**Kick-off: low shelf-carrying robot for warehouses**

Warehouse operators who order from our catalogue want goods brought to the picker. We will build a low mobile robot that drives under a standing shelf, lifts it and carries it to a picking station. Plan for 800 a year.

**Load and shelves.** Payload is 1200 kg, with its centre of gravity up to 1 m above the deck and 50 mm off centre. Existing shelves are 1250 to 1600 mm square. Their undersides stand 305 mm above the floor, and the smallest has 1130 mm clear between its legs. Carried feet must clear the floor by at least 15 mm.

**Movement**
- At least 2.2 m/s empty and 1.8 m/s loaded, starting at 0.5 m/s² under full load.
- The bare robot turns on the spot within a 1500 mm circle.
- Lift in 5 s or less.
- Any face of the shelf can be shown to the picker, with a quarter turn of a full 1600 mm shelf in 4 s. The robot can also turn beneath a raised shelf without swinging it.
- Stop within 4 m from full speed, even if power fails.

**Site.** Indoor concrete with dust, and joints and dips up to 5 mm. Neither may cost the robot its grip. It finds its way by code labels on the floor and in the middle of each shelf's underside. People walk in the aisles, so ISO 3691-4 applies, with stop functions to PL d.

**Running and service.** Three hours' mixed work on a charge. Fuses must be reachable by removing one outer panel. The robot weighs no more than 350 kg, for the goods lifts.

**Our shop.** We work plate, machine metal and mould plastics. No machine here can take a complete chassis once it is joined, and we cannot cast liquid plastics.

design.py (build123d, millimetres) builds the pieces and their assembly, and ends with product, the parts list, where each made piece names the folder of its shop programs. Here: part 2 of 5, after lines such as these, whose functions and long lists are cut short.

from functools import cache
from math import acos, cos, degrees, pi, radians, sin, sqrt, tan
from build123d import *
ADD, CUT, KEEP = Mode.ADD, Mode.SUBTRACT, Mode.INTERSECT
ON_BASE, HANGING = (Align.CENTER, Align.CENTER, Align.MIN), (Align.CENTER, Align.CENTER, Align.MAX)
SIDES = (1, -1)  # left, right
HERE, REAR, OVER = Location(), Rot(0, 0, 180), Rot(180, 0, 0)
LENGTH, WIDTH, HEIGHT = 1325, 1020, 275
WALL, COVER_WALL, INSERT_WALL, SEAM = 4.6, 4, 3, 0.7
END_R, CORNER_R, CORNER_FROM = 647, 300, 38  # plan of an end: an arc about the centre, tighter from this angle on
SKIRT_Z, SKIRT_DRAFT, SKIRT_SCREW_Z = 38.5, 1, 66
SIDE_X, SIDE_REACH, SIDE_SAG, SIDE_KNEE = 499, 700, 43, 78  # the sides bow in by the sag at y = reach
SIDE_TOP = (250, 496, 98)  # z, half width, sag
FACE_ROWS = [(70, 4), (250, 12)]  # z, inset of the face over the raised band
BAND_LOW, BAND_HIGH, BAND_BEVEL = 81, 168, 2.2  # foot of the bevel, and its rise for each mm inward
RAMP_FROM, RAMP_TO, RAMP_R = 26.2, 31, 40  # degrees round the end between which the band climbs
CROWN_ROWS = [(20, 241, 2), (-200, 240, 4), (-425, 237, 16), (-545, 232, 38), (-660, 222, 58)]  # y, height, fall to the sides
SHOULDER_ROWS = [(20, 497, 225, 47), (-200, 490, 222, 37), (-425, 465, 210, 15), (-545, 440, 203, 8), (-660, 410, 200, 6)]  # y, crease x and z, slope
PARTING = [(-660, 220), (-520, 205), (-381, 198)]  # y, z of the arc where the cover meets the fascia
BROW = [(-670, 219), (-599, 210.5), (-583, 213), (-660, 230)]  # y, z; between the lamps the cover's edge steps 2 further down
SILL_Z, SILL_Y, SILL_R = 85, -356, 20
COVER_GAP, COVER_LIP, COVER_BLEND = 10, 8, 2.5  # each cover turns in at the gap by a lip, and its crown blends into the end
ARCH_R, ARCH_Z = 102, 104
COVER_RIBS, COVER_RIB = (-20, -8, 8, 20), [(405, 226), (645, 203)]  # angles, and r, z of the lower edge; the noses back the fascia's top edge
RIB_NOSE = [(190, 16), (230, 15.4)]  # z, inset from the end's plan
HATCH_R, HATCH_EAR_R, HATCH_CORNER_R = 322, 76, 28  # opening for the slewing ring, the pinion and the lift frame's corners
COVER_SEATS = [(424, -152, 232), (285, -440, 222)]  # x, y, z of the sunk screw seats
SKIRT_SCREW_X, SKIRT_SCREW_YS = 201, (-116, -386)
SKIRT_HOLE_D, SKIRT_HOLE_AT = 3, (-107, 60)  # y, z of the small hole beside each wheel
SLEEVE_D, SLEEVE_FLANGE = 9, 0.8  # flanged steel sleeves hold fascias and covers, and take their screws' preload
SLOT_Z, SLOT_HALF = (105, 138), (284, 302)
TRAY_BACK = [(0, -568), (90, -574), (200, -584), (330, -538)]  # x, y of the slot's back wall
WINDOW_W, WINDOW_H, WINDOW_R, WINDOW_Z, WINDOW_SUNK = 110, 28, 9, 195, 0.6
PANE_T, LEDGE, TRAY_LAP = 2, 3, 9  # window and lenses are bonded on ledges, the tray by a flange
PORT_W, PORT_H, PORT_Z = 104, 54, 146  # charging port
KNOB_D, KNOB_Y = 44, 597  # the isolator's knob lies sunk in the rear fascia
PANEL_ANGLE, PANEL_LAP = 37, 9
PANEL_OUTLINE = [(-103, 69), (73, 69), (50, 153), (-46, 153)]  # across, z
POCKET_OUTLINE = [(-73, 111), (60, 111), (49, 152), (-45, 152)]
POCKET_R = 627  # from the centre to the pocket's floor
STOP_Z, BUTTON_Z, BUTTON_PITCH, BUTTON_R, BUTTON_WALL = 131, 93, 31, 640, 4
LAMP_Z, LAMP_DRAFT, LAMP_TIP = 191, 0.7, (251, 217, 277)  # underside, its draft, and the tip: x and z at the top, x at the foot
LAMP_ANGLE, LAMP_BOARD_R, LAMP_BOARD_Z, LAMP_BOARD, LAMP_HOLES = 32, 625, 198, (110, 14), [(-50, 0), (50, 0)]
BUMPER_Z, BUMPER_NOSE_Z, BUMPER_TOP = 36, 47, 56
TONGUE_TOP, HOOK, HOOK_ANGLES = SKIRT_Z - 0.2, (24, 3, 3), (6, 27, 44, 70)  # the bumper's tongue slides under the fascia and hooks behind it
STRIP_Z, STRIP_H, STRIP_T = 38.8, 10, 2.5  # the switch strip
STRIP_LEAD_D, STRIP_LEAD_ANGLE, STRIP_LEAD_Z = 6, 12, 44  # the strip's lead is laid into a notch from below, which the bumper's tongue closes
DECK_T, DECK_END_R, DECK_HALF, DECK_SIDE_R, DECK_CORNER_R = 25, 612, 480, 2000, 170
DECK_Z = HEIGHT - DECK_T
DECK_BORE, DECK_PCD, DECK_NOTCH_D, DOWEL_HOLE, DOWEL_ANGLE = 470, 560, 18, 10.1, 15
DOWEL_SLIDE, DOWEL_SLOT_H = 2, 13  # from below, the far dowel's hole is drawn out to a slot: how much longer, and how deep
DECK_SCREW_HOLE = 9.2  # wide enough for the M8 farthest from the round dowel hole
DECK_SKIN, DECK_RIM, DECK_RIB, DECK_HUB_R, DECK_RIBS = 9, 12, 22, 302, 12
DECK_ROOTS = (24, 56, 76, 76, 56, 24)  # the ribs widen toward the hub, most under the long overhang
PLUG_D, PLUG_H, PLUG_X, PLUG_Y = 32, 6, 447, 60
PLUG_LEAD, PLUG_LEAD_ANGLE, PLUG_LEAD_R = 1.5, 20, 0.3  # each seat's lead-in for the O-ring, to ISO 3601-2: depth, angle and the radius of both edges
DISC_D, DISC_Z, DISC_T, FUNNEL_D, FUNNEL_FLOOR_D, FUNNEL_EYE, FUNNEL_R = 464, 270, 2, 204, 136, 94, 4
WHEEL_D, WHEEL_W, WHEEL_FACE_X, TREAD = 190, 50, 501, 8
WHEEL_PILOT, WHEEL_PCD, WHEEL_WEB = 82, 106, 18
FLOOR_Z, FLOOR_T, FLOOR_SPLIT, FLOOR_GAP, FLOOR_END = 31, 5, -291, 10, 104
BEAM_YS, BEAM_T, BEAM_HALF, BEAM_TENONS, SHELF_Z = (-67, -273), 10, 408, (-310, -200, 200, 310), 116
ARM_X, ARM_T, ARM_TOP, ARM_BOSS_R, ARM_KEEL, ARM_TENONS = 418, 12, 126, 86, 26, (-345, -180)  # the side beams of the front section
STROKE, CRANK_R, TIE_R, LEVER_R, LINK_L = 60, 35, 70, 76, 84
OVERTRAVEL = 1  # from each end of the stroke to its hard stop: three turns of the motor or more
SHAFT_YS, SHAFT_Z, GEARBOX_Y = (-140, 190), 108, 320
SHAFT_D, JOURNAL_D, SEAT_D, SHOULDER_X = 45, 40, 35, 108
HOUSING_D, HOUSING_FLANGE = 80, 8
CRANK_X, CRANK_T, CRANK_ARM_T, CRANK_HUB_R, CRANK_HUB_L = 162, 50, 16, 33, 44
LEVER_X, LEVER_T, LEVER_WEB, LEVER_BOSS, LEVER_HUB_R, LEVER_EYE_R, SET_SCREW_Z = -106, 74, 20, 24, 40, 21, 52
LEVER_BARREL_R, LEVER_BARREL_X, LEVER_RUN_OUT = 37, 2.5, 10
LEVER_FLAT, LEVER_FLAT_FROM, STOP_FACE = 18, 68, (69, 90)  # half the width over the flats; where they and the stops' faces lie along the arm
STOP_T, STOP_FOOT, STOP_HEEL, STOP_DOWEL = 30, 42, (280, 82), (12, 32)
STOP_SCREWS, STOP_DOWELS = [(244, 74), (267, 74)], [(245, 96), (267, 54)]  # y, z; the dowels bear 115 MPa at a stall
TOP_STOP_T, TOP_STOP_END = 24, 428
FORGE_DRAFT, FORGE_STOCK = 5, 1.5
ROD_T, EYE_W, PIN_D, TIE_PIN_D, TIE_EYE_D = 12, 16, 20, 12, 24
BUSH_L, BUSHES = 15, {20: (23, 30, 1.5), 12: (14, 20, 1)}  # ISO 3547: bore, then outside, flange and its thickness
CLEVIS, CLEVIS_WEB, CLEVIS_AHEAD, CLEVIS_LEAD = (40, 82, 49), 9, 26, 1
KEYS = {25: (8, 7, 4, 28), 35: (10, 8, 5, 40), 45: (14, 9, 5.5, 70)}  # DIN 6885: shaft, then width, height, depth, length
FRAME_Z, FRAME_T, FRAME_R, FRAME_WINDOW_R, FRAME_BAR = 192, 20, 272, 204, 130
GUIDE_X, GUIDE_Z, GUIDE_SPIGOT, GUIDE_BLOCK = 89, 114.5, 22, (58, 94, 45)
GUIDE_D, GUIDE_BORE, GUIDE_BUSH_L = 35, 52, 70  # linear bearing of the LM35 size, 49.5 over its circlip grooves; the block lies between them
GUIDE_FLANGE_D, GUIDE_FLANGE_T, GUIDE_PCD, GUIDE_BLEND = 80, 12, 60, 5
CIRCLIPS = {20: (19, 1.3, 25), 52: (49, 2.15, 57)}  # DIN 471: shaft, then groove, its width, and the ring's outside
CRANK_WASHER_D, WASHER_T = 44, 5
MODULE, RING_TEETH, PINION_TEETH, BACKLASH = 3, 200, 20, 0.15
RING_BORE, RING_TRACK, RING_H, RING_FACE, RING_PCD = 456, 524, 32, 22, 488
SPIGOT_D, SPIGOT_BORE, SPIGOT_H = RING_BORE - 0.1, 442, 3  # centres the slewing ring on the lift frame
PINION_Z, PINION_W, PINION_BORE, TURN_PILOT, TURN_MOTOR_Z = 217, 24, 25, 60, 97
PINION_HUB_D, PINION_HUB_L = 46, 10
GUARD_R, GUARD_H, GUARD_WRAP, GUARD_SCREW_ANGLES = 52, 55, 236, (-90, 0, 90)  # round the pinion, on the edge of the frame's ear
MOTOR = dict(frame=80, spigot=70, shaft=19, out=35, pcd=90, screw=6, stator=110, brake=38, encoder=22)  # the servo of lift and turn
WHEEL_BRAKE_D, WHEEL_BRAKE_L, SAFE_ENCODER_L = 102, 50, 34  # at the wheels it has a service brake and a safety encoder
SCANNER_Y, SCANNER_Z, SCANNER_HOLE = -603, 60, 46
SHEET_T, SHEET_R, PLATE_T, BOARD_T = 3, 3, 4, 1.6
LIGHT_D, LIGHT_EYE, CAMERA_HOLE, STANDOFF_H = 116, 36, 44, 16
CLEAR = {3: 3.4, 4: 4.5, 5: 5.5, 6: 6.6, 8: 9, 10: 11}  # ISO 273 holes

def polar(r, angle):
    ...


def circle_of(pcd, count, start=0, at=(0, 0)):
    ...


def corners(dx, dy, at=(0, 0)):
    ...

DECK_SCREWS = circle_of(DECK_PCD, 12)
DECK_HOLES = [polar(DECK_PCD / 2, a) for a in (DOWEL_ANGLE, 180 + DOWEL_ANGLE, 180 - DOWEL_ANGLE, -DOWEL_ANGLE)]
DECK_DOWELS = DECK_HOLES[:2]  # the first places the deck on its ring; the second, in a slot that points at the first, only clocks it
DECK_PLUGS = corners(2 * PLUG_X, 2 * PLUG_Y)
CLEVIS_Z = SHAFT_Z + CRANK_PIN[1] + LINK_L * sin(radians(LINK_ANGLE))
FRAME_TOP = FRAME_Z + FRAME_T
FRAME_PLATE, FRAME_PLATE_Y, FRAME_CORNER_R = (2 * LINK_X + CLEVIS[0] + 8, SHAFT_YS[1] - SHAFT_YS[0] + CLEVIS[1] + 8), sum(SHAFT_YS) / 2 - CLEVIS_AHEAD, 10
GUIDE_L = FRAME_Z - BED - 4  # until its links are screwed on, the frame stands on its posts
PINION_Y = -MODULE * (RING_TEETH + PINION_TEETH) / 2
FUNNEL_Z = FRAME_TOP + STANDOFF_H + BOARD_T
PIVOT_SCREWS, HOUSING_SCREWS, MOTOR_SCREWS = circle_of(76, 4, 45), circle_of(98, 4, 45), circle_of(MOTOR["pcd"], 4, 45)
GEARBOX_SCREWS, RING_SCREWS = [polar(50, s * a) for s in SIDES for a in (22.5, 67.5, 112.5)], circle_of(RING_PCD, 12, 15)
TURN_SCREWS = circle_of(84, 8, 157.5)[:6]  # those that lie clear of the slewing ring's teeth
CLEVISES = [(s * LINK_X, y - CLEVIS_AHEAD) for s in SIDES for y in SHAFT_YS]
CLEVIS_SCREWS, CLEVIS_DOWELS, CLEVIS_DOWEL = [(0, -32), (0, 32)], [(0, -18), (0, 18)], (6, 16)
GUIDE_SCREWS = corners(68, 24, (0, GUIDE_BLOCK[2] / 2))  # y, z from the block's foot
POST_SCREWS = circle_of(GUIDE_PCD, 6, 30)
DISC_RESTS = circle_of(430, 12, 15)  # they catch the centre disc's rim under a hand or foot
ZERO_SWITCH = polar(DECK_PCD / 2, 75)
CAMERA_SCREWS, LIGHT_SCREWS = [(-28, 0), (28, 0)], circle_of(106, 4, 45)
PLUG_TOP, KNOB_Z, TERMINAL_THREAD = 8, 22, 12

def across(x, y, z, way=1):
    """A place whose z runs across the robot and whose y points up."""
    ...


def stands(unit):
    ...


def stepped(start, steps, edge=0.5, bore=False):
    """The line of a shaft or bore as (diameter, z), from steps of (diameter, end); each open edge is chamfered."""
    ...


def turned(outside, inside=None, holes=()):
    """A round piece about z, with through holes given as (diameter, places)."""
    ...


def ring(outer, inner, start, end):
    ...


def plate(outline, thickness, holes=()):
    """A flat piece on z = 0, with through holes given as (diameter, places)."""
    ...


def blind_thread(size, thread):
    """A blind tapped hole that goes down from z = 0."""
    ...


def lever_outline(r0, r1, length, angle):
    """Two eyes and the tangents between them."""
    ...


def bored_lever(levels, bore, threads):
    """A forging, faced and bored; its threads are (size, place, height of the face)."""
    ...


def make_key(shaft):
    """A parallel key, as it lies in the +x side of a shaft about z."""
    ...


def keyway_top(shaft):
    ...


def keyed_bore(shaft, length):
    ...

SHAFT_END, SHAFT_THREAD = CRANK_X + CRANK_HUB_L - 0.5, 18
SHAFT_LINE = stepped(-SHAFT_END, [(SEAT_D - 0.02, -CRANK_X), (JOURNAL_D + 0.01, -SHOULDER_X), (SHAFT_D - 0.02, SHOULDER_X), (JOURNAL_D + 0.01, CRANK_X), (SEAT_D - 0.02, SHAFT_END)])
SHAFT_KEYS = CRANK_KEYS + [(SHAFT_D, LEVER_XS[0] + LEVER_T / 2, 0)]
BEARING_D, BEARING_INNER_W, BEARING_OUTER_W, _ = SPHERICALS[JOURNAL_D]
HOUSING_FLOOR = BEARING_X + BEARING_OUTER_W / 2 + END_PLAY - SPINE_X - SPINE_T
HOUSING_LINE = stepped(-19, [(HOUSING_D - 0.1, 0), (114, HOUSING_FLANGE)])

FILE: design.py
HOUSING_BORE = stepped(-19, [(BEARING_D - 0.02, HOUSING_FLOOR), (54, HOUSING_FLANGE)], bore=True)


def make_lift_shaft():
    with BuildPart() as shaft:
        add(turned(SHAFT_LINE))
        for d, z, turn in SHAFT_KEYS:
            with Locations(Pos(0, 0, z) * Rot(0, 0, turn)):
                add(make_key(d), mode=CUT)
        with Locations(*[end * Pos(0, 0, SHAFT_END) for end in (HERE, OVER)]):
            add(blind_thread(8, SHAFT_THREAD), mode=CUT)
    return shaft.part


def make_bearing_housing():
    return turned(HOUSING_LINE, HOUSING_BORE, [(CLEAR[8], HOUSING_SCREWS)])


def crank_throw():
    return lever_outline(CRANK_HUB_R, 19, CRANK_R, 180)


def crank_outline(side):
    with BuildSketch() as outline:
        add([crank_throw(), lever_outline(CRANK_HUB_R, TIE_EYE_D / 2, TIE_R, side * 90)])
        fillet(outline.vertices().sort_by_distance((-26, side * 22))[0], 12)
    return outline.sketch


def bell_crank(side):
    return [(crank_outline(side), CRANK_ARM_T), (crank_throw(), CRANK_T)], SEAT_D, [(16, (-CRANK_R, 0), CRANK_T), (10, (0, side * TIE_R), CRANK_ARM_T)]


CRANK_SINK, CRANK_WASHER_T, COUNTERSINK = CRANK_WASHER_D + 1, CRANK_T - CRANK_HUB_L, 18  # for an M8 to ISO 10642


def keyed_crank(side):
    with BuildPart() as crank:
        add(bored_lever(*bell_crank(side)))
        Box(KEYS[SEAT_D][0], 2 * keyway_top(SEAT_D), CRANK_T, align=ON_BASE, mode=CUT)
        with Locations((0, 0, CRANK_T)):  # the link sweeps over the sunk end washer
            Cylinder(CRANK_SINK / 2, CRANK_WASHER_T, align=HANGING, mode=CUT)
    return crank.part


def make_left_bell_crank():
    return keyed_crank(1)


def make_right_bell_crank():
    return keyed_crank(-1)


def make_crank_washer():
    with BuildPart() as washer:
        Cylinder(CRANK_WASHER_D / 2, CRANK_WASHER_T, align=ON_BASE)
        with Locations((0, 0, CRANK_WASHER_T)):
            CounterSinkHole(CLEAR[8] / 2, COUNTERSINK / 2, counter_sink_angle=90)
    return washer.part


def disc(radius, at=(0, 0)):
    with BuildSketch() as outline, Locations(at):
        Circle(radius)
    return outline.sketch


def drive_arm():
    """A long hub, set toward its keyway and away from the rod; web and pin lie at its end next to the bearing."""
    pin, hub = (0, LEVER_R), disc(LEVER_BARREL_R, (LEVER_BARREL_X, 0))
    levels = [(lever_outline(LEVER_HUB_R, LEVER_EYE_R, LEVER_R, 90), LEVER_WEB), (disc(LEVER_EYE_R, pin), LEVER_BOSS + FORGE_STOCK), (hub, LEVER_T)]
    return levels, SHAFT_D, [(16, pin, LEVER_BOSS)]


def make_drive_arm():
    with BuildPart() as arm:
        add(bored_lever(*drive_arm()))
        add(keyed_bore(SHAFT_D, LEVER_T), mode=CUT)
        with Locations((0, LEVER_R, LEVER_BOSS)):
            Cylinder(LEVER_EYE_R, 2 * FORGE_STOCK, align=ON_BASE, mode=CUT)
        with BuildSketch(), Locations(*[(s * (LEVER_FLAT + LEVER_RUN_OUT), LEVER_FLAT_FROM + LEVER_EYE_R) for s in SIDES]):  # flats for the stops
            SlotCenterToCenter(2 * LEVER_EYE_R, 2 * LEVER_RUN_OUT, rotation=90)
        extrude(amount=LEVER_T, mode=CUT)
        with Locations(across(SHAFT_D / 2, 0, SET_SCREW_Z)):  # set screw on the key
            Cylinder(8 / 2, SHAFT_D, rotation=(0, 0, 90), align=ON_BASE, mode=CUT)
    return arm.part


def stop_face(lift):
    """y, z of both ends of the face that the reducer's arm lands on at this lift, the inner end first."""
    clevis = Vector(-CLEVIS_AHEAD, CLEVIS_Z + lift - SHAFT_Z)
    angle = Vector(0, 1).get_angle(clevis) + degrees(acos((CRANK_R ** 2 + clevis.length ** 2 - LINK_L ** 2) / (2 * CRANK_R * clevis.length)))
    ends = [Vector(along, (LEVER_FLAT + 0.03) * (1 if angle > 90 else -1)).rotate(Axis.Z, angle) for along in STOP_FACE]
    return [(GEARBOX_Y + end.X, SHAFT_Z + end.Y) for end in ends]


def lift_stop_outline():
    inner, outer = stop_face(-OVERTRAVEL)
    throat = (inner[0], SHAFT_Z)
    with BuildSketch() as outline:
        Polygon((outer[0], STOP_FOOT), (STOP_HEEL[0], STOP_FOOT), STOP_HEEL, throat, inner, outer, align=None)
        fillet(outline.vertices().sort_by_distance(throat)[1:], 1.5)
        fillet(outline.vertices().sort_by_distance(throat)[0], 12)
    return outline.sketch


STOP_DOWEL_HOLE = STOP_DOWEL[0] + 0.03


def make_lift_stop():
    """The lower stop, dowelled to the right spine."""
    return plate(lift_stop_outline(), STOP_T, [(CLEAR[10], STOP_SCREWS), (STOP_DOWEL_HOLE, STOP_DOWELS)])


def top_stop_outline():
    inner, outer = stop_face(STROKE + OVERTRAVEL)
    return rounded([(inner[0], SHELF_Z), (TOP_STOP_END, SHELF_Z), (TOP_STOP_END, outer[1]), outer, inner], 1)


def make_top_stop():
    """The upper stop, welded on the rear caster beam over its leg; the jig places it from the reducer's bore."""
    return plate(top_stop_outline(), TOP_STOP_T)


EYE_LEAD = 1  # chamfer on the side from which a bush is pressed in, up to its flange


def rod(length, width, eye, pin, arch=0):
    eyes, bore = [(0, 0), (length, 0)], BUSHES[pin][0]
    with BuildPart() as bar:
        with BuildSketch() as outline:
            with BuildLine(mode=Mode.PRIVATE):
                middle = SagittaArc(*eyes, arch) if arch else Line(*eyes)
            trace(middle, line_width=width)
            with Locations(*eyes):
                Circle(eye / 2)
            fillet([v for v in outline.vertices() if 0 < v.X < length], 15)
        extrude(amount=ROD_T, dir=(0, 0, 1))
        with Locations((0, 0, ROD_T)), Locations(*eyes):
            CounterSinkHole(bore / 2, bore / 2 + EYE_LEAD, counter_sink_angle=90)
    return bar.part


TIE_L, DRIVE_ROD_L = SHAFT_YS[1] - SHAFT_YS[0], GEARBOX_Y - SHAFT_YS[1]


def make_lift_link():
    return rod(LINK_L, 26, 39, PIN_D)


def make_drive_rod():  # it arches over the arms' hubs
    return rod(DRIVE_ROD_L, 26, 42, PIN_D, arch=14)


def make_tie_rod():
    return rod(TIE_L, 20, TIE_EYE_D, TIE_PIN_D)


CLEVIS_TAPER = (22, 28)  # the corners that are cut from each cheek: along, up
CLEVIS_DOWEL_HOLE = CLEVIS_DOWEL[0] + 0.1


def clevis_outline():
    half, height = CLEVIS[1] / 2, CLEVIS[2]
    edge = [(half, 0), (half, CLEVIS_TAPER[1] - height), (half - CLEVIS_TAPER[0], -height)]
    with BuildSketch() as outline:
        Polygon(*[(-y, z) for y, z in edge], *edge[::-1], align=None)
    return outline.sketch


def make_clevis():
    with BuildPart() as clevis:
        with BuildSketch(Plane.YZ):
            add(clevis_outline())
        extrude(amount=CLEVIS[0] / 2, both=True)
        with Locations(across(0, 0, CLEVIS_Z - FRAME_Z)):
            Hole(PIN_D / 2)
        with Locations((0, 0, -CLEVIS_WEB)):
            Box(EYE_W, 2 * CLEVIS[1], CLEVIS[2], align=HANGING, mode=CUT)
        chamfer([edge for edge in clevis.edges().filter_by(Axis.Y).group_by(Axis.Z)[0] if abs(edge.center().X) < EYE_W], CLEVIS_LEAD)
        for d, places in ((CLEAR[8], CLEVIS_SCREWS), (CLEVIS_DOWEL_HOLE, CLEVIS_DOWELS)):
            with Locations(*places):
                Hole(d / 2)
    return clevis.part


CLEVIS_PIN_LINE = stepped(-CLEVIS[0] - 4.5, [(PIN_D - 0.03, 0), (26, 4)], 0.8)
CIRCLIP_Z, CIRCLIP_GROOVE = -CLEVIS[0] - 1.5, CIRCLIPS[PIN_D]


def make_clevis_pin():
    with BuildPart() as pin:
        add(turned(CLEVIS_PIN_LINE))
        add(ring(PIN_D + 2, CIRCLIP_GROOVE[0], CIRCLIP_Z, CIRCLIP_Z + CIRCLIP_GROOVE[1]), mode=CUT)
    return pin.part


def frame_outline():
    with BuildSketch() as outline:
        Circle(FRAME_R)
        with Locations((0, FRAME_PLATE_Y)):
            RectangleRounded(*FRAME_PLATE, FRAME_CORNER_R)
        Rectangle(80, -PINION_Y, align=(Align.CENTER, Align.MAX))
        with Locations((0, PINION_Y)):
            Circle(GUARD_R)
        with Locations(Location(Vector(ZERO_SWITCH) * 0.95, -90)):
            Circle(34)
        fillet([v for v in outline.vertices() if abs(v.Y) > 1 and abs(Vector(v).length - FRAME_R) < 0.01 or PINION_Y + 1 < v.Y < -FRAME_R], 11)
    return outline.sketch


def frame_windows():
    with BuildSketch() as windows:
        Circle(FRAME_WINDOW_R)
        Rectangle(WIDTH, FRAME_BAR, mode=CUT)
        fillet(windows.vertices(), 25)
    return windows.sketch


def frame_slots():
    """For the shelf camera, and for the posts, which are tightened where their guides stand."""
    with BuildSketch() as slots:
        RectangleRounded(CAMERA_HOLE, CAMERA_HOLE, 5.5)
        with Locations(*[(s * GUIDE_X, 0) for s in SIDES]):
            SlotCenterToCenter(2, GUIDE_SPIGOT)
    return slots.sketch


FRAME_SCREWS, FRAME_DOWELS = [[(x + u, y + v) for x, y in CLEVISES for u, v in places] for places in (CLEVIS_SCREWS, CLEVIS_DOWELS)]
POST_HOLE, POST_HOLES = 10.5, [(s * GUIDE_X + x, y) for s in SIDES for x, y in POST_SCREWS]  # wide enough for the posts' travel in their slots
FRAME_THREADS = [(3, 7, CAMERA_SCREWS + LIGHT_SCREWS), (4, 10, DISC_RESTS)]  # blind: size, depth, places
GUARD_SCREWS, GUARD_THREAD = [Pos(0, PINION_Y) * Rot(0, 0, angle - 90) * across(GUARD_R, 0, FRAME_T / 2) for angle in GUARD_SCREW_ANGLES], 10
DOWEL_DRILL = CLEVIS_DOWEL[0] - 0.2
DOWEL_TIP = CLEVIS_DOWEL[1] / 2 + 0.5 + 0.3 * DOWEL_DRILL  # each dowel stops at the end of its reamed seat


def make_lift_frame():
    d, seat = CLEVIS_DOWEL[0], CLEVIS_DOWEL[1] / 2
    with BuildPart() as frame:
        add(plate(frame_outline(), FRAME_T, [(8, RING_SCREWS + FRAME_SCREWS), (12, [ZERO_SWITCH]), (POST_HOLE, POST_HOLES), (CLEAR[8], [(x, PINION_Y + y) for x, y in TURN_SCREWS])]))
        for openings in (frame_windows(), frame_slots()):
            extrude(openings, amount=FRAME_T, dir=(0, 0, 1), mode=CUT)
        add(ring(SPIGOT_D, SPIGOT_BORE, FRAME_T, FRAME_T + SPIGOT_H))
        chamfer(frame.edges().group_by(Axis.Z)[-1].sort_by(SortBy.LENGTH)[-1], 0.5)
        with Locations(Pos(0, PINION_Y) * OVER):
            CounterSinkHole(TURN_PILOT / 2, TURN_PILOT / 2 + 0.5, counter_sink_angle=90)
        for size, depth, places in FRAME_THREADS:
            with Locations((0, 0, FRAME_T)), Locations(*places):
                add(blind_thread(size, depth), mode=CUT)
        with Locations(*GUARD_SCREWS):
            add(blind_thread(4, GUARD_THREAD), mode=CUT)
        with Locations(*FRAME_DOWELS):
            add(turned([(d, 0), (d, seat), (DOWEL_DRILL, seat), (DOWEL_DRILL, seat + 0.5)], [(0, 0), (0, DOWEL_TIP)]), mode=CUT)
    return frame.part


GUIDE_THREAD = 21
GUIDE_POST_LINE = stepped(-GUIDE_L, [(GUIDE_D - 0.06, -GUIDE_FLANGE_T), (GUIDE_FLANGE_D, 0), (GUIDE_SPIGOT - 0.2, FRAME_T - 0.5)], 1)


def make_guide_block():
    with BuildPart() as block:
        Box(*GUIDE_BLOCK, align=ON_BASE)
        add(turned(stepped(0, [(GUIDE_BORE, GUIDE_BLOCK[2])], bore=True)), mode=CUT)
        with Locations(across(GUIDE_BLOCK[0] / 2, 0, 0)), Locations(*GUIDE_SCREWS):
            add(blind_thread(10, GUIDE_THREAD), mode=CUT)
    return block.part


def make_guide_post():
    with BuildPart() as post:
        add(turned(GUIDE_POST_LINE))
        fillet(post.edges().filter_by_position(Axis.Z, -GUIDE_FLANGE_T - 0.1, 0.1 - GUIDE_FLANGE_T).sort_by(SortBy.LENGTH)[0], GUIDE_BLEND)
        with Locations(*POST_SCREWS):
            Hole(8 / 2)
    return post.part


def make_end_washer():
    return plate(disc(GUIDE_FLANGE_D / 2), WASHER_T, [(GUIDE_D, [(0, 0)]), (CLEAR[8], POST_SCREWS)])


# ======================================================================== Deck turn
def tooth_angle(teeth, r):
    """Half of what an involute tooth of 20 degrees spans at radius r."""
    pitch_r = MODULE * teeth / 2
    involute = lambda a: tan(a) - a
    return degrees((pi * MODULE / 2 - BACKLASH) / 2 / pitch_r + involute(radians(20)) - involute(acos(min(1, pitch_r * cos(radians(20)) / r))))


def make_pinion_guard():
    with BuildPart() as guard:
        with BuildSketch(Plane.XZ), Locations((GUARD_R, 0)):
            Rectangle(SHEET_T, GUARD_H, align=Align.MIN)
        revolve(axis=Axis.Z, revolution_arc=GUARD_WRAP)
        with Locations(*[Rot(0, 0, GUARD_WRAP / 2 + angle) * across(GUARD_R, 0, FRAME_T / 2) for angle in GUARD_SCREW_ANGLES]):
            Cylinder(CLEAR[4] / 2, 3 * SHEET_T, mode=CUT)
    return guard.part


def make_pinion():
    pitch_r = MODULE * PINION_TEETH / 2
    root, base, tip = pitch_r - 1.25 * MODULE, pitch_r * cos(radians(20)), pitch_r + MODULE
    with BuildSketch() as tooth:
        with BuildLine():
            flanks = [Spline(*[polar(r, s * tooth_angle(PINION_TEETH, r)) for r in (base, base + 0.6, pitch_r, pitch_r + MODULE / 2, tip)]) for s in SIDES]
            Line(flanks[0] @ 1, flanks[1] @ 1)
            Polyline(flanks[0] @ 0, (0, 0), flanks[1] @ 0)
        make_face()
    with BuildPart() as pinion:
        with BuildSketch():
            Circle(root)
            with PolarLocations(0, PINION_TEETH):
                add(tooth.sketch)
        extrude(amount=PINION_W, dir=(0, 0, 1))
        Cylinder(PINION_HUB_D / 2, PINION_HUB_L, align=HANGING)
        with Locations((0, 0, -PINION_HUB_L)):
            add(keyed_bore(PINION_BORE, PINION_HUB_L + PINION_W), mode=CUT)
    return pinion.part


# ======================================================================== Skin
def lean(z):
    """How far the skirt's draft sets it in at height z."""
    return (z - SKIRT_SCREW_Z) * tan(radians(SKIRT_DRAFT))

def end_plan(inset):
    cx, cy = polar(END_R - CORNER_R, CORNER_FROM - 90)
    x, y = polar(END_R - inset, CORNER_FROM - 90)
    wide = cx + CORNER_R - inset
    with BuildSketch() as plan:
        with BuildLine():
            RadiusArc((-wide, cy), (-x, y), inset - CORNER_R)
            RadiusArc((-x, y), (x, y), inset - END_R)
            RadiusArc((x, y), (wide, cy), inset - CORNER_R)
            Polyline((wide, cy), (wide, 10), (-wide, 10), (-wide, cy))
        make_face()
    return plan.sketch


def side_plan(half, sag):
    with BuildSketch() as plan:
        with BuildLine():
            for s in SIDES:
                ThreePointArc((s * (half - sag), -SIDE_REACH), (s * half, 0), (s * (half - sag), SIDE_REACH))
                Line((sag - half, s * SIDE_REACH), (half - sag, s * SIDE_REACH))
        make_face()
    return plan.sketch


def stacked(plans):
    """A body through rows of (z, plan)."""
    with BuildPart() as body:
        for z, plan in plans:
            with BuildSketch(Plane.XY.offset(z)):
                add(plan)
        loft(ruled=True)
    return body.part


def end_body(rows):
    """The front half as its end shapes it, through rows of (z, inset)."""
    return stacked([(z, end_plan(inset)) for z, inset in rows])


def side_body(rows):
    """The room between the bowed sides, through rows of (z, half width, sag)."""
    return stacked([(z, side_plan(half, sag)) for z, half, sag in rows])


@cache
def sides(inset):
    z, half, sag = SIDE_TOP
    return side_body([(h, SIDE_X - lean(h) - inset, SIDE_SAG) for h in (20, SIDE_KNEE)] + [(z, half - inset, sag)])


@cache
def upper_face(inset):
    return end_body([(z, depth + inset) for z, depth in FACE_ROWS])


@cache
def lower_face(inset):
    return end_body([(z, lean(z) + inset) for z in (25, 190)])


def prism(sketch, plane, start, end):
    with BuildPart() as bar:
        with BuildSketch(plane.offset(start)):
            add(sketch)
        extrude(amount=end - start)
    return bar.part


def rounded(points, radius, grow=0):
    with BuildSketch() as outline:
        Polygon(*points, align=None)
        if grow:
            offset(amount=grow, kind=Kind.INTERSECTION)
        fillet(outline.vertices(), radius + grow)
    return outline.sketch


def flared(points, radius, near, far, at, grow=0, draft=2):
    """An opening along -y that has the given outline at distance `at` and widens outward."""
    with BuildPart() as opening:
        for distance in (near, far):
            with BuildSketch(Plane.XZ.offset(distance)):
                add(rounded(points, radius, grow + (distance - at) * tan(radians(draft))))
        loft(ruled=True)
    return opening.part


def oblong(w, h, z):
    return [(-w / 2, z - h / 2), (w / 2, z - h / 2), (w / 2, z + h / 2), (-w / 2, z + h / 2)]


def band_limit(inset):
    """All that lies under the bevel of the raised band."""
    low, high = (end_body([(z, inset + lean(foot) + (z - foot) / BAND_BEVEL) for z in (bottom, foot + 40)]) for foot, bottom in ((BAND_LOW, 22), (BAND_HIGH, 23)))
    a, b = (Vector(*polar(END_R - inset - lean(z), angle - 90), z) for angle, z in ((RAMP_FROM, BAND_LOW), (RAMP_TO, BAND_HIGH)))
    out, along = Vector(*polar(1, (RAMP_FROM + RAMP_TO) / 2 - 90)), (b - a).normalized()
    across = out.cross(along).normalized()
    ramp = Plane((a + b) / 2, x_dir=along, z_dir=along.cross(across) * BAND_BEVEL + across)
    with BuildPart() as wing:
        add(high)
        split(bisect_by=Plane.YZ.offset(200))
        split(bisect_by=ramp, keep=Keep.BOTTOM)
    with BuildPart() as limit:
        add([low, wing.part, wing.part.mirror(Plane.YZ)])
        fillet([limit.edges().sort_by(lambda e: e.distance_to((s * p.X, p.Y, p.Z)))[0] for s in SIDES for p in (a, b)], RAMP_R)
    return limit.part


@cache
def fascia_body(inset):
    with BuildPart() as body:
        add(lower_face(inset))
        add(band_limit(inset), mode=KEEP)
        add(upper_face(inset))
        add(sides(inset), mode=KEEP)
    return body.part


@cache
def cover_body(inset):
    with BuildPart() as crown:
        for y, z, fall in CROWN_ROWS:
            with BuildSketch(Plane.XZ.offset(-y)):
                with BuildLine():
                    top = ThreePointArc((-520, z - fall - inset), (0, z - inset), (520, z - fall - inset))
                    Polyline(top @ 1, (520, 60), (-520, 60), top @ 0)
                make_face()
        loft()
    with BuildPart() as shoulder:
        for y, x, z, slope in SHOULDER_ROWS:
            with BuildSketch(Plane.XZ.offset(-y)):
                with Locations(Location((x, z), -slope)), Locations((-90, 40 - inset)):
                    Rectangle(260, 80)
        loft()
    with BuildPart() as body:
        add(upper_face(inset))
        add(crown.part, mode=KEEP)
        add([shoulder.part, shoulder.part.mirror(Plane.YZ)], mode=CUT)
        if not inset:
            fillet([edge for edge in body.edges() if edge.center().Z > LAMP_Z and edge.center().Y < PARTING[2][0]], COVER_BLEND)
        add(sides(inset), mode=KEEP)
    return body.part


@cache
def under_parting(grow=0):
    """The fascia's share of the skin, seen from the side."""
    arc = [(y + grow, z + grow) for y, z in PARTING]
    with BuildSketch() as share:
        with BuildLine():
            ThreePointArc(*arc)
            Polyline(arc[2], (SILL_Y + grow, SILL_Z + grow), (20, SILL_Z + grow), (20, SKIRT_Z), (arc[0][0], SKIRT_Z), arc[0])
        make_face()
        fillet(share.vertices().sort_by_distance((SILL_Y, SILL_Z))[0], SILL_R - grow)
        Polygon(*[(y, z + grow) for y, z in BROW], align=None, mode=CUT)
    return prism(share.sketch, Plane.YZ, -WIDTH, WIDTH)


def wheel_arch():
    with BuildSketch() as arch:
        y, z = polar(ARCH_R, 2)
        foot = y + (ARCH_Z + z) * tan(radians(2))
        with BuildLine():
            ThreePointArc((-y, ARCH_Z + z), (0, ARCH_Z + ARCH_R), (y, ARCH_Z + z))
            Polyline((y, ARCH_Z + z), (foot, 0), (-foot, 0), (-y, ARCH_Z + z))
        make_face()
    return prism(arch.sketch, Plane.YZ, -WIDTH, WIDTH)


def skirt_end():
    """Where fascia and bumper stop at the wheel."""
    return Plane((0, -ARCH_R, SKIRT_SCREW_Z), z_dir=(0, 1, 0.02))


def skirt_screws():
    """Where the six screws of the front fascia bear: z points out of the wall, x is level."""
    bow = (SIDE_REACH ** 2 + SIDE_SAG ** 2) / (2 * SIDE_SAG)
    spots = [(SKIRT_SCREW_X, -sqrt(END_R ** 2 - SKIRT_SCREW_X ** 2), 0)] + [(SIDE_X - bow + sqrt(bow ** 2 - y ** 2), y, SIDE_X - bow) for y in SKIRT_SCREW_YS]
    planes = []
    for s in SIDES:
        for x, y, centre in spots:
            out = Vector(s * (x - centre), y).normalized()
            planes.append(Plane((s * x, y, SKIRT_SCREW_Z), x_dir=(-out.Y, out.X, 0), z_dir=out + Vector(0, 0, tan(radians(SKIRT_DRAFT)))))
    return planes


def cover_edge(inset=0):
    return Plane((0, -COVER_GAP / 2 - inset, 225), z_dir=(0, 1, 0.02))


def cover_outside():
    with BuildPart() as body:
        add(cover_body(0))
        split(bisect_by=cover_edge(), keep=Keep.BOTTOM)
        with Locations(*[(s * x, y, z) for s in SIDES for x, y, z in COVER_SEATS]):
            Cone(9, 12, 20, align=ON_BASE, mode=CUT)
    return body.part


@cache
def cover_hollow():
    """The cover's room, with everything that is open toward it."""
    with BuildPart() as room:
        add(cover_body(COVER_WALL))
        split(bisect_by=cover_edge(INSERT_WALL), keep=Keep.BOTTOM)
        add(cover_body(COVER_WALL + COVER_LIP))
        with Locations(*[(s * x, y, z - COVER_WALL) for s in SIDES for x, y, z in COVER_SEATS]):
            Cone(12, 15.6, 24, align=ON_BASE, mode=CUT)
            Cone(SLEEVE_D / 2 + 0.5, SLEEVE_D / 2 + 0.2, 12)
        frame_corners = corners(*[size - 2 * FRAME_CORNER_R for size in FRAME_PLATE])[1::2]
        for places, r in (([(0, 0)], HATCH_R), ([(0, PINION_Y)], HATCH_EAR_R), (frame_corners, HATCH_CORNER_R)):
            with Locations((0, 0, 220)), Locations(*places):
                Cone(r + 1, r, 30, align=ON_BASE)
        add([under_parting(SEAM), wheel_arch()])
    return room.part


@cache
def cover_ribs():
    with BuildPart() as rib:
        for r, z in COVER_RIB:
            with BuildSketch(Plane.XZ.offset(r)):
                Polygon((-1, z), (1, z), (1.4, z + 34), (-1.4, z + 34), align=None)
        loft(ruled=True)
    with BuildPart() as fascia_edge:
        add(under_parting(SEAM))
        add(end_body(RIB_NOSE), mode=CUT)
    with BuildPart() as ribs:
        with Locations(*[Rot(0, 0, angle) for angle in COVER_RIBS]):
            add(rib.part)
        add(cover_body(COVER_WALL / 2), mode=KEEP)
        add(fascia_edge.part, mode=CUT)
    return ribs.part


def make_cover():
    with BuildPart() as cover:
        add(cover_outside())
        add(cover_hollow(), mode=CUT)
        add(cover_ribs())
    return cover.part


def lamp_zone(grow=0):
    """The notch that a lens fills in the fascia's top edge."""
    x0, z0, x1, z1 = *LAMP_TIP, LAMP_Z
    with BuildSketch() as zone:
        Polygon((x1 - grow, z1), (520, z1), (520, z0 + 10), (x0 - grow, z0 + 10), (x0 - grow, z0), align=None)
        fillet(zone.vertices().sort_by_distance((x1, z1))[0], 15)
    return prism(zone.sketch, Plane.XZ, 300, 700).rotate(Axis((0, PARTING[1][0], LAMP_Z), (1, 0, 0)), LAMP_DRAFT)


def lamp_seat():
    """The notch for a lens, less the ledge behind it."""
    with BuildPart() as ledge:
        add(upper_face(INSERT_WALL))
        add(sides(INSERT_WALL), mode=KEEP)
        with Locations((LEDGE, 0, LEDGE)):
            add(lamp_zone(), mode=CUT)
    with BuildPart() as seat:
        add(lamp_zone(0.2))
        add(ledge.part, mode=CUT)
    return seat.part


@cache
def fascia_outside():
    seat = lamp_seat()
    with BuildPart() as body:
        add(fascia_body(0))
        add(under_parting(), mode=KEEP)
        split(bisect_by=skirt_end(), keep=Keep.BOTTOM)
        add([seat, seat.mirror(Plane.YZ)], mode=CUT)
    return body.part


SLOT_OUTLINE = [(-SLOT_HALF[0], SLOT_Z[0]), (SLOT_HALF[0], SLOT_Z[0]), (SLOT_HALF[1], SLOT_Z[1]), (-SLOT_HALF[1], SLOT_Z[1])]
WINDOW_OUTLINE = oblong(WINDOW_W, WINDOW_H, WINDOW_Z)


def fascia_openings(front, far=670):
    """The openings of a fascia, all along y."""
    c, s = polar(1, PANEL_ANGLE)
    panel = flared([(u * c + sqrt(END_R ** 2 - u ** 2) * s, z) for u, z in PANEL_OUTLINE], 6, 450, far, 520, draft=1)
    if not front:
        knob = [(x - stands("isolator")[0].position.X, z) for x, z in oblong(KNOB_D + 2, KNOB_D + 2, SHELF_Z + KNOB_Z)]
        return [flared(oblong(PORT_W, PORT_H, PORT_Z), 6, 620, far, 630), flared(knob, 18, 595, far, 605), panel]
    with BuildPart() as window:
        add(flared(WINDOW_OUTLINE, WINDOW_R, 620, far, 630))
        add(upper_face(WINDOW_SUNK + PANE_T), mode=CUT)
        add(flared(WINDOW_OUTLINE, WINDOW_R, 620, 645, 630, -LEDGE))
    return [flared(SLOT_OUTLINE, 3, 550, far, 610, draft=1), window.part, panel, panel.mirror(Plane.YZ)]


STRIP_LEAD = Rot(0, 0, STRIP_LEAD_ANGLE) * Plane.XZ.offset(END_R).location * Pos(0, STRIP_LEAD_Z)
SKIRT_HOLES = [across(s * SIDE_X, *SKIRT_HOLE_AT, s) for s in SIDES]


def strip_notch():
    half, foot = STRIP_LEAD_D / 2, FLOOR_Z - STRIP_LEAD_Z
    return prism(rounded([(-half - 0.5, foot), (half + 0.5, foot), (half, half), (-half, half)], 2.5), Plane(STRIP_LEAD), -2 * WALL, 2 * WALL)


def fascia(front):
    with BuildPart() as shell:
        add(fascia_outside())
        add(fascia_body(WALL), mode=CUT)
        add(fascia_openings(front), mode=CUT)
        with Locations(*skirt_screws()):
            Cylinder(SLEEVE_D / 2, 4 * WALL, mode=CUT)
        with Locations(*SKIRT_HOLES):
            Cylinder(SKIRT_HOLE_D / 2, 4 * WALL, mode=CUT)
        add(strip_notch(), mode=CUT)
    return shell.part


def make_front_fascia():
    return fascia(True)


def make_rear_fascia():
    return fascia(False)


BUTTONS = [(k * BUTTON_PITCH, BUTTON_Z) for k in (-1, 0, 1)]
PANEL_HOLES = {"button": [(0, STOP_Z, 22.3)] + [(x, z, 19) for x, z in BUTTONS],  # IEC 60947-5-1 hole for the stop
               "stop": [(0, STOP_Z, 22.3)],
               "speaker": [(x, z, 4) for x, z in [(0, STOP_Z)] + circle_of(16, 6, 0, (0, STOP_Z))]}  # sound holes


def panel_back(kind):
    """A corner panel, turned to face -y, as its back shapes it."""
    with BuildPart() as back:
        add(flared(PANEL_OUTLINE, 7, 600, 660, 640, PANEL_LAP))
        add(lower_face(WALL + INSERT_WALL).rotate(Axis.Z, -PANEL_ANGLE), mode=CUT)
        add(flared(POCKET_OUTLINE, 6, POCKET_R - INSERT_WALL, 650, 643, INSERT_WALL))
        if kind == "button":  # a flat for the nuts
            add(flared(oblong(3 * BUTTON_PITCH, 27, BUTTON_Z), 8, BUTTON_R - BUTTON_WALL, 650, 640))
    return back.part


def panel_front(kind):
    """The air before a corner panel, with its pocket and holes."""
    with BuildPart() as air:
        with Locations((0, -640, 110)):
            Box(300, 100, 160)
        add(lower_face(WALL).rotate(Axis.Z, -PANEL_ANGLE), mode=CUT)
        add(flared(POCKET_OUTLINE, 6, POCKET_R, 650, 643))
        for x, z, d in PANEL_HOLES[kind]:
            with Locations(Plane.XZ.offset(POCKET_R - 5)), Locations((x, z)):
                Cone(d / 2, d / 2 + 0.35, 30, align=ON_BASE)
        if kind == "button":
            with Locations(Plane.XZ.offset(BUTTON_R)), Locations(*BUTTONS):
                Cone(11.5, 12.5, 5, align=ON_BASE)
    return air.part


def panel(kind):
    with BuildPart() as plate:
        add(panel_back(kind))
        add(panel_front(kind), mode=CUT)
        if kind == "speaker":
            mirror(about=Plane.YZ, mode=Mode.REPLACE)
    return plate.part


def make_button_panel():
    return panel("button")


def make_stop_panel():
    return panel("stop")


def make_speaker_panel():
    return panel("speaker")


def tray_body(grow):
    back = [(-x, y + grow) for x, y in TRAY_BACK[:0:-1]] + [(x, y + grow) for x, y in TRAY_BACK]
    with BuildPart() as body:
        with BuildSketch(Plane.XY.offset(90)):
            with BuildLine():
                Spline(*back)
                Polyline(back[-1], (back[-1][0], -700), (back[0][0], -700), back[0])
            make_face()
        extrude(amount=60, dir=(0, 0, 1))
        add(flared(SLOT_OUTLINE, 3, 530, 660 - grow, 610, grow + 0.1, 1), mode=KEEP)
    return body.part


def tray_back():
    """The tray and its flange, as their backs shape them."""
    with BuildPart() as back:
        add(flared(SLOT_OUTLINE, 3, 530, 650, 610, TRAY_LAP, 1))
        add(upper_face(WALL + INSERT_WALL), mode=CUT)
        add(tray_body(INSERT_WALL))
    return back.part


def make_scanner_tray():
    with BuildPart() as tray:
        add(tray_back())
        add(upper_face(WALL), mode=KEEP)
        add(tray_body(0), mode=CUT)
        with Locations((0, SCANNER_Y, SLOT_Z[0])):
            Cylinder(SCANNER_HOLE / 2, 12, mode=CUT)
    return tray.part


def window_edge():
    return flared(WINDOW_OUTLINE, WINDOW_R, 620, 650, 630, -0.14)


def make_window():
    with BuildPart() as pane:
        add(window_edge())
        add(upper_face(WINDOW_SUNK), mode=KEEP)
        add(upper_face(WINDOW_SUNK + PANE_T), mode=CUT)
    return pane.part


def lens_outside():
    """The left lens, turned to face -y, before it is hollowed."""
    with BuildPart() as body:
        add(upper_face(0).rotate(Axis.Z, -LAMP_ANGLE))
        for limit in (sides(0), lamp_zone(), under_parting()):
            add(limit.rotate(Axis.Z, -LAMP_ANGLE), mode=KEEP)
    return body.part


def lens_hollow():
    """The room behind the lens, less two bosses for the lamp board."""
    with BuildPart() as room:
        add(upper_face(INSERT_WALL).rotate(Axis.Z, -LAMP_ANGLE))
        add(sides(INSERT_WALL).rotate(Axis.Z, -LAMP_ANGLE), mode=KEEP)
        with Locations(Plane.XZ.offset(LAMP_BOARD_R)), Locations((0, LAMP_BOARD_Z)), Locations(*LAMP_HOLES):
            Cone(2.3, 2.6, 14, align=ON_BASE, mode=CUT)
            Cone(0.88, 0.8, 6.5, align=ON_BASE)
    return room.part


@cache
def make_left_lens():
    with BuildPart() as lens:
        add(lens_outside())
        add(lens_hollow(), mode=CUT)
    return lens.part


def make_right_lens():
    with BuildPart() as lens:
        add(make_left_lens())
        mirror(about=Plane.YZ, mode=Mode.REPLACE)
    return lens.part


@cache
def skirt_body(inset):
    with BuildPart() as body:
        add(lower_face(inset))
        add(sides(inset), mode=KEEP)
    return body.part


def bumper_outside():
    end, side = LENGTH / 2 - END_R, WIDTH / 2 + 1 - SIDE_X
    rows = [(BUMPER_Z, 1), (BUMPER_NOSE_Z, 0.97), (BUMPER_TOP - 4, 0.65), (BUMPER_TOP, 0.12)]  # z, share of the full projection
    with BuildPart() as body:
        add(end_body([(z, -end * share) for z, share in rows]))
        add(side_body([(z, SIDE_X + side * share, SIDE_SAG) for z, share in rows]), mode=KEEP)
        split(bisect_by=skirt_end(), keep=Keep.BOTTOM)
    return body.part


def skirt_layer(inset, low, high):
    """What lies inside the skirt between two heights."""
    with BuildPart() as layer:
        with Locations((0, 0, low)):
            Box(2 * LENGTH, 2 * LENGTH, high - low, align=ON_BASE)
        add(skirt_body(inset), mode=KEEP)
    return layer.part


def bumper_hooks():
    length, thickness, height = HOOK
    with BuildPart() as hooks:
        with Locations(*[Rot(0, 0, s * angle) * Pos(0, 50 - END_R, BUMPER_Z - 1) for s in SIDES for angle in HOOK_ANGLES]):
            Box(length, 200, TONGUE_TOP + height - BUMPER_Z + 1, align=ON_BASE)
        add(skirt_body(WALL + thickness), mode=CUT)
        with BuildPart(mode=Mode.PRIVATE) as groove:
            with Locations((0, 0, TONGUE_TOP)):
                Box(2 * LENGTH, 2 * LENGTH, 2 * height, align=ON_BASE)
            add(skirt_body(WALL + 0.1), mode=CUT)
        add(groove.part, mode=CUT)
    return hooks.part


@cache
def bumper_hollow():
    """The fascia and the rebate for the switch strip, over the tongue and its hooks."""
    with BuildPart() as room:
        add([skirt_body(WALL - 1.5), skirt_layer(0, TONGUE_TOP, SKIRT_SCREW_Z), skirt_layer(-STRIP_T - 0.5, TONGUE_TOP, STRIP_Z + STRIP_H + 0.5)])
        add(bumper_hooks(), mode=CUT)
    return room.part


def make_bumper():
    with BuildPart() as bumper:
        add(bumper_outside())
        add(bumper_hollow(), mode=CUT)
    return bumper.part


def make_switch_strip():  # its sealed ends close the bumper's rebate
    with BuildPart() as strip:
        add(skirt_layer(-STRIP_T, STRIP_Z, STRIP_Z + STRIP_H))
        split(bisect_by=skirt_end(), keep=Keep.BOTTOM)
        add(skirt_body(0), mode=CUT)
    return strip.part


# ======================================================================== Deck
@cache
def deck_outline(inset=0):
    with BuildSketch() as outline:
        Circle(DECK_END_R - inset)
        for s in SIDES:
            with Locations(Location((s * (DECK_HALF - DECK_SIDE_R), 0), 90)):
                Circle(DECK_SIDE_R - inset, mode=KEEP)
        fillet(outline.vertices(), DECK_CORNER_R - inset)
    return outline.sketch


def rib_flank(k, side):
    """One edge of rib k, drawn on past hub and rim."""
    root, tip = Vector(DECK_HUB_R, side * DECK_ROOTS[k] / 2), Vector(DECK_END_R, side * DECK_RIB / 2)
    return [(root + (tip - root) * share).rotate(Axis.Z, (k + 0.5) * 360 / DECK_RIBS) for share in (-0.1, 1.2)]


def deck_pocket(k):  # between two ribs of the underside
    with BuildPart() as pocket:
        with BuildSketch() as plan:
            Polygon(*rib_flank(k - 1, 1), *rib_flank(k, -1)[::-1], align=None)
            add(deck_outline(DECK_RIM), mode=KEEP)
            Circle(DECK_HUB_R, mode=CUT)
            if k == 0:  # solid metal for the lifting eyes
                Rectangle(2 * (PLUG_X - 22), LENGTH, mode=KEEP)
            fillet(plan.edges().filter_by(GeomType.LINE).vertices(), 15)
        extrude(amount=DECK_T - DECK_SKIN, taper=3)
        fillet(pocket.edges().group_by(Axis.Z)[-1], 4)
    return pocket.part


def deck_casting(stock=0):
    """The deck before its holes; with stock on the top, the bore and the ring seat it is the pattern."""
    draft = tan(radians(1.5))
    pockets = [deck_pocket(k) for k in range(DECK_RIBS // 2)]
    with BuildPart() as deck:
        add(stacked([(z, deck_outline((DECK_T - z) * draft)) for z in (1, DECK_T + stock)]))
        with Locations((0, 0, 1)):
            Cone(DECK_HUB_R - 6 - stock, DECK_HUB_R - 5, 1 + stock, align=HANGING)
        with Locations((0, 0, -stock)):
            if stock:
                Cone(DECK_BORE / 2 - stock, DECK_BORE / 2 - stock - 1, DECK_T + 2 * stock, align=ON_BASE, mode=CUT)
            else:
                Cylinder(DECK_BORE / 2, DECK_T, align=ON_BASE, mode=CUT)
        add(pockets + [pocket.rotate(Axis.Z, 180) for pocket in pockets], mode=CUT)
    return deck.part


DECK_NOTCHES, DECK_SINK = [(0, s * DECK_BORE / 2) for s in SIDES], (15, 12)
PLUG_MOUTH = PLUG_D + 2 * PLUG_LEAD * tan(radians(PLUG_LEAD_ANGLE))


def dowel_slot():
    with BuildSketch() as slot:
        with Locations(DECK_DOWELS[1]):
            SlotCenterToCenter(DOWEL_SLIDE, DOWEL_HOLE, rotation=DOWEL_ANGLE)
    return slot.sketch


def make_deck():
    with BuildPart() as deck:
        add(deck_casting())
        with Locations((0, 0, DECK_T)):
            with Locations(*DECK_SCREWS):
                CounterBoreHole(DECK_SCREW_HOLE / 2, DECK_SINK[0] / 2, DECK_SINK[1])
            with Locations(*DECK_HOLES):
                Hole(DOWEL_HOLE / 2)
            with Locations(*DECK_PLUGS):  # M12 for lifting eyes under the plugs
                CounterBoreHole(12 / 2, PLUG_D / 2, PLUG_H)
            with Locations(*DECK_NOTCHES):
                Cylinder(DECK_NOTCH_D / 2, PLUG_H, align=HANGING, mode=CUT)
            with Locations(*DECK_PLUGS):
                Cone(PLUG_D / 2, PLUG_MOUTH / 2, PLUG_LEAD, align=HANGING, mode=CUT)
        fillet(deck.faces(Select.LAST).filter_by(GeomType.CONE).edges().filter_by(GeomType.CIRCLE), PLUG_LEAD_R)
        extrude(dowel_slot(), amount=DOWEL_SLOT_H, mode=CUT)
    return deck.part


PLUG_LINE = stepped(0, [(PLUG_D - 0.3, PLUG_H)])
PLUG_GROOVE, PLUG_CORD = (28.6, 1.7, 4.3), 2  # root and both walls, for an O-ring squeezed 15%


def make_deck_plug():
    with BuildPart() as plug:
        add(turned(PLUG_LINE))
        add(ring(PLUG_D, *PLUG_GROOVE), mode=CUT)
    return plug.part


def disc_line():
    """The upper face of the centre disc, as (r, z) from its underside."""
    return [(FUNNEL_EYE / 2, DISC_T), (FUNNEL_FLOOR_D / 2, DISC_T), (FUNNEL_D / 2, DISC_Z - FUNNEL_Z), (DISC_D / 2, DISC_Z - FUNNEL_Z)]


def make_centre_disc():
    eye, foot, mouth, rim = disc_line()
    shift = DISC_T * tan(radians(Vector(1, 0).get_angle(Vector(mouth) - Vector(foot)) / 2))
    under = [(rim[0], rim[1] - DISC_T), (mouth[0] + shift, mouth[1] - DISC_T), (foot[0] + shift, 0), (eye[0], 0)]
    with BuildPart() as disc:
        with BuildSketch(Plane.XZ) as section:
            Polygon(eye, foot, mouth, rim, *under, align=None)
            for corner, radius in ((foot, FUNNEL_R), (under[2], FUNNEL_R + DISC_T), (under[1], FUNNEL_R - DISC_T), (mouth, FUNNEL_R)):
                fillet(section.vertices().sort_by_distance(corner)[0], radius)
        revolve(axis=Axis.Z)
        with Locations(*LIGHT_SCREWS):
            Hole(CLEAR[3] / 2)
    return disc.part


# ======================================================================== Bought drive units
def make_inner_ring():
    with BuildPart() as race:
        add(ring(RING_TRACK - 2, RING_BORE, 0, RING_H))
        with Locations((0, 0, (DECK_Z - FRAME_TOP) / 2)):  # the row of balls
            Torus(RING_TRACK / 2, 6)
        with Locations((0, 0, RING_H)), Locations(*RING_SCREWS):
            CounterBoreHole(CLEAR[8] / 2, 7, 8.5)
    return race.part


def make_toothed_ring():
    """z = 0 is the face that carries the deck."""
    root, tip = MODULE * (RING_TEETH / 2 - 1.25), MODULE * (RING_TEETH / 2 + 1)
    tooth = [(root, -1), (tip, -1), (tip, 1), (root, 1)]
    teeth = Wire.make_polygon([polar(r, (k + 0.5) * 360 / RING_TEETH + s * tooth_angle(RING_TEETH, r)) for k in range(RING_TEETH) for r, s in tooth])
    with BuildPart() as race:
        add(ring(2 * root - 2, RING_TRACK + 2, -RING_H, 0))
        with Locations((0, 0, (FRAME_TOP - DECK_Z) / 2)):
            Torus(RING_TRACK / 2, 6.05, mode=CUT)
        for d, depth, places in ((8, 22, DECK_SCREWS), (10, 12, DECK_DOWELS)):
            with Locations(*places):
                Hole(d / 2, depth)
        with Locations((*ZERO_SWITCH, -RING_H)):
            Hole(6 / 2, 12)
        extrude(Pos(0, 0, -RING_H) * Face(teeth, [Wire.make_circle(root - 3)]), amount=RING_FACE, dir=(0, 0, 1))
    return race.part


STATOR_L, BRAKE_L, ENCODER_L = MOTOR["stator"], MOTOR["brake"], MOTOR["encoder"]
MOTOR_PLUGS = {name: (x, MOTOR["frame"] / 2 + 6, z) for name, x, z in (  # their mouths look toward the flange
    ("motor", -9, 26 - STATOR_L), ("brake", -9, 20 - STATOR_L - BRAKE_L), ("encoder", 9, -2 - STATOR_L - BRAKE_L))}
WHEEL_BRAKE_END = STATOR_L + WHEEL_BRAKE_L
WHEEL_BRAKE_PLUG = (9, MOTOR["frame"] / 2 + 6, 18 - STATOR_L)
SAFE_PLUGS = {name: (0, MOTOR["frame"] / 2 + 6, -WHEEL_BRAKE_END - z) for name, z in (("encoder", 9), ("speed", 25))}  # angle sockets, turned to look forward
MAGNET_D, BRAKE_DISC_D, WHEEL_DISC_D, CODE_DISC_D = 44, 56, 74, 34


def motor_case(start, length, room, plug=None):
    """One length of the servo's square case, fluted at the corners for its screws; the shaft points to +z from z = 0."""
    with BuildPart() as case:
        with BuildSketch(Plane.XY.offset(-start)):
            Rectangle(MOTOR["frame"], MOTOR["frame"])
            with PolarLocations(MOTOR["pcd"] / 2 + 12 - MOTOR["screw"], 4, 45):
                Circle(12, mode=CUT)
        extrude(amount=-length)
        Hole(MOTOR["shaft"] / 2 + 0.05, 2 * (start + length))
        with Locations((0, 0, -start - length / 2)):
            Cylinder(room / 2, length - 12, mode=CUT)
        if plug:
            with Locations(MOTOR_PLUGS[plug]):
                Box(14, 12, 18, align=HANGING)
    return case.part


def make_stator():
    with BuildPart() as stator:
        with BuildSketch():
            RectangleRounded(MOTOR["frame"], MOTOR["frame"], 8)
        extrude(amount=-8)
        Cylinder(MOTOR["spigot"] / 2 - 0.02, 3, align=ON_BASE)
        Hole(MOTOR["shaft"] / 2 + 0.05)
        with Locations(*MOTOR_SCREWS):
            Hole(CLEAR[MOTOR["screw"]] / 2)
        add(motor_case(8, STATOR_L - 8, MAGNET_D + 1, "motor"))
    return stator.part


def make_brake():
    return motor_case(STATOR_L, BRAKE_L, BRAKE_DISC_D + 1, "brake")


def make_encoder():
    with BuildPart() as encoder:
        add(motor_case(STATOR_L + BRAKE_L, ENCODER_L, CODE_DISC_D + 4, "encoder"))
        with Locations((0, 0, -STATOR_L - BRAKE_L - ENCODER_L)):
            Cylinder(MOTOR["shaft"], 3, align=ON_BASE)
    return encoder.part


def make_wheel_brake():
    with BuildPart() as brake:
        add(turned(stepped(-WHEEL_BRAKE_END, [(WHEEL_BRAKE_D, -STATOR_L)], 1), holes=[(MOTOR["shaft"] + 0.1, [(0, 0, -STATOR_L)])]))
        with Locations((0, 0, -STATOR_L - WHEEL_BRAKE_L / 2)):
            Cylinder(WHEEL_DISC_D / 2 + 0.5, WHEEL_BRAKE_L - 12, mode=CUT)
            with PolarLocations(MOTOR["pcd"] / 2 + 12 - MOTOR["screw"], 4, 45):  # fluted like the case
                Cylinder(12, WHEEL_BRAKE_L, mode=CUT)
        with Locations(WHEEL_BRAKE_PLUG):
            Box(14, 12, 20, align=HANGING)
    return brake.part


def make_wheel_encoder():
    with BuildPart() as encoder:
        add(motor_case(WHEEL_BRAKE_END, SAFE_ENCODER_L, CODE_DISC_D + 4))
        with Locations((0, 0, -WHEEL_BRAKE_END - SAFE_ENCODER_L)):
            Cylinder(MOTOR["shaft"], 3, align=ON_BASE)
        with Locations(*SAFE_PLUGS.values()):
            Box(18, 12, 14)
    return encoder.part


def make_rotor(brake, disc_d, encoder):
    """The shaft with its key, magnets, brake disc and code disc, for a brake and an encoder of these lengths."""
    tail = STATOR_L + brake + encoder / 2
    with BuildPart() as rotor:
        add(turned(stepped(-tail, [(MOTOR["shaft"], MOTOR["out"])])))
        for d, length, z in ((MAGNET_D, STATOR_L - 20.2, -4 - STATOR_L / 2), (disc_d, 6, -STATOR_L - brake / 2), (CODE_DISC_D, 2, -tail)):
            with Locations((0, 0, z)):
                Cylinder(d / 2, length)
        with Locations((MOTOR["shaft"] / 2, 0, MOTOR["out"] - 2)):
            Box(4, 5, 20, align=HANGING)
    return rotor.part


@cache
def make_sun():
    """A reducer's input: the keyed hub on the motor shaft, with the sun's stub."""
    with BuildPart() as sun:
        add(turned(stepped(6, [(MOTOR["shaft"] + 13, MOTOR["out"] + 3), (16, 55)])))
        Cylinder(MOTOR["shaft"] / 2, MOTOR["out"], align=ON_BASE, mode=CUT)
        with Locations((MOTOR["shaft"] / 2, 0)):
            Box(4.4, 5, MOTOR["out"], align=ON_BASE, mode=CUT)
    return sun.part


def motor_seat():
    """What a reducer leaves free for the motor's spigot, screws and input hub."""
    with BuildPart() as seat:
        for d, depth in ((MOTOR["spigot"], 4), (MOTOR["shaft"] + 13.1, MOTOR["out"] + 3.1), (17, 56)):
            Cylinder(d / 2, depth, align=ON_BASE)
        with Locations(*MOTOR_SCREWS):
            Cylinder(MOTOR["screw"] / 2, 15, align=ON_BASE)
    return seat.part


HUB_SEAT = WHEEL_FACE_X - WHEEL_WEB - ARM_X - ARM_T  # from the side beam to the output flange
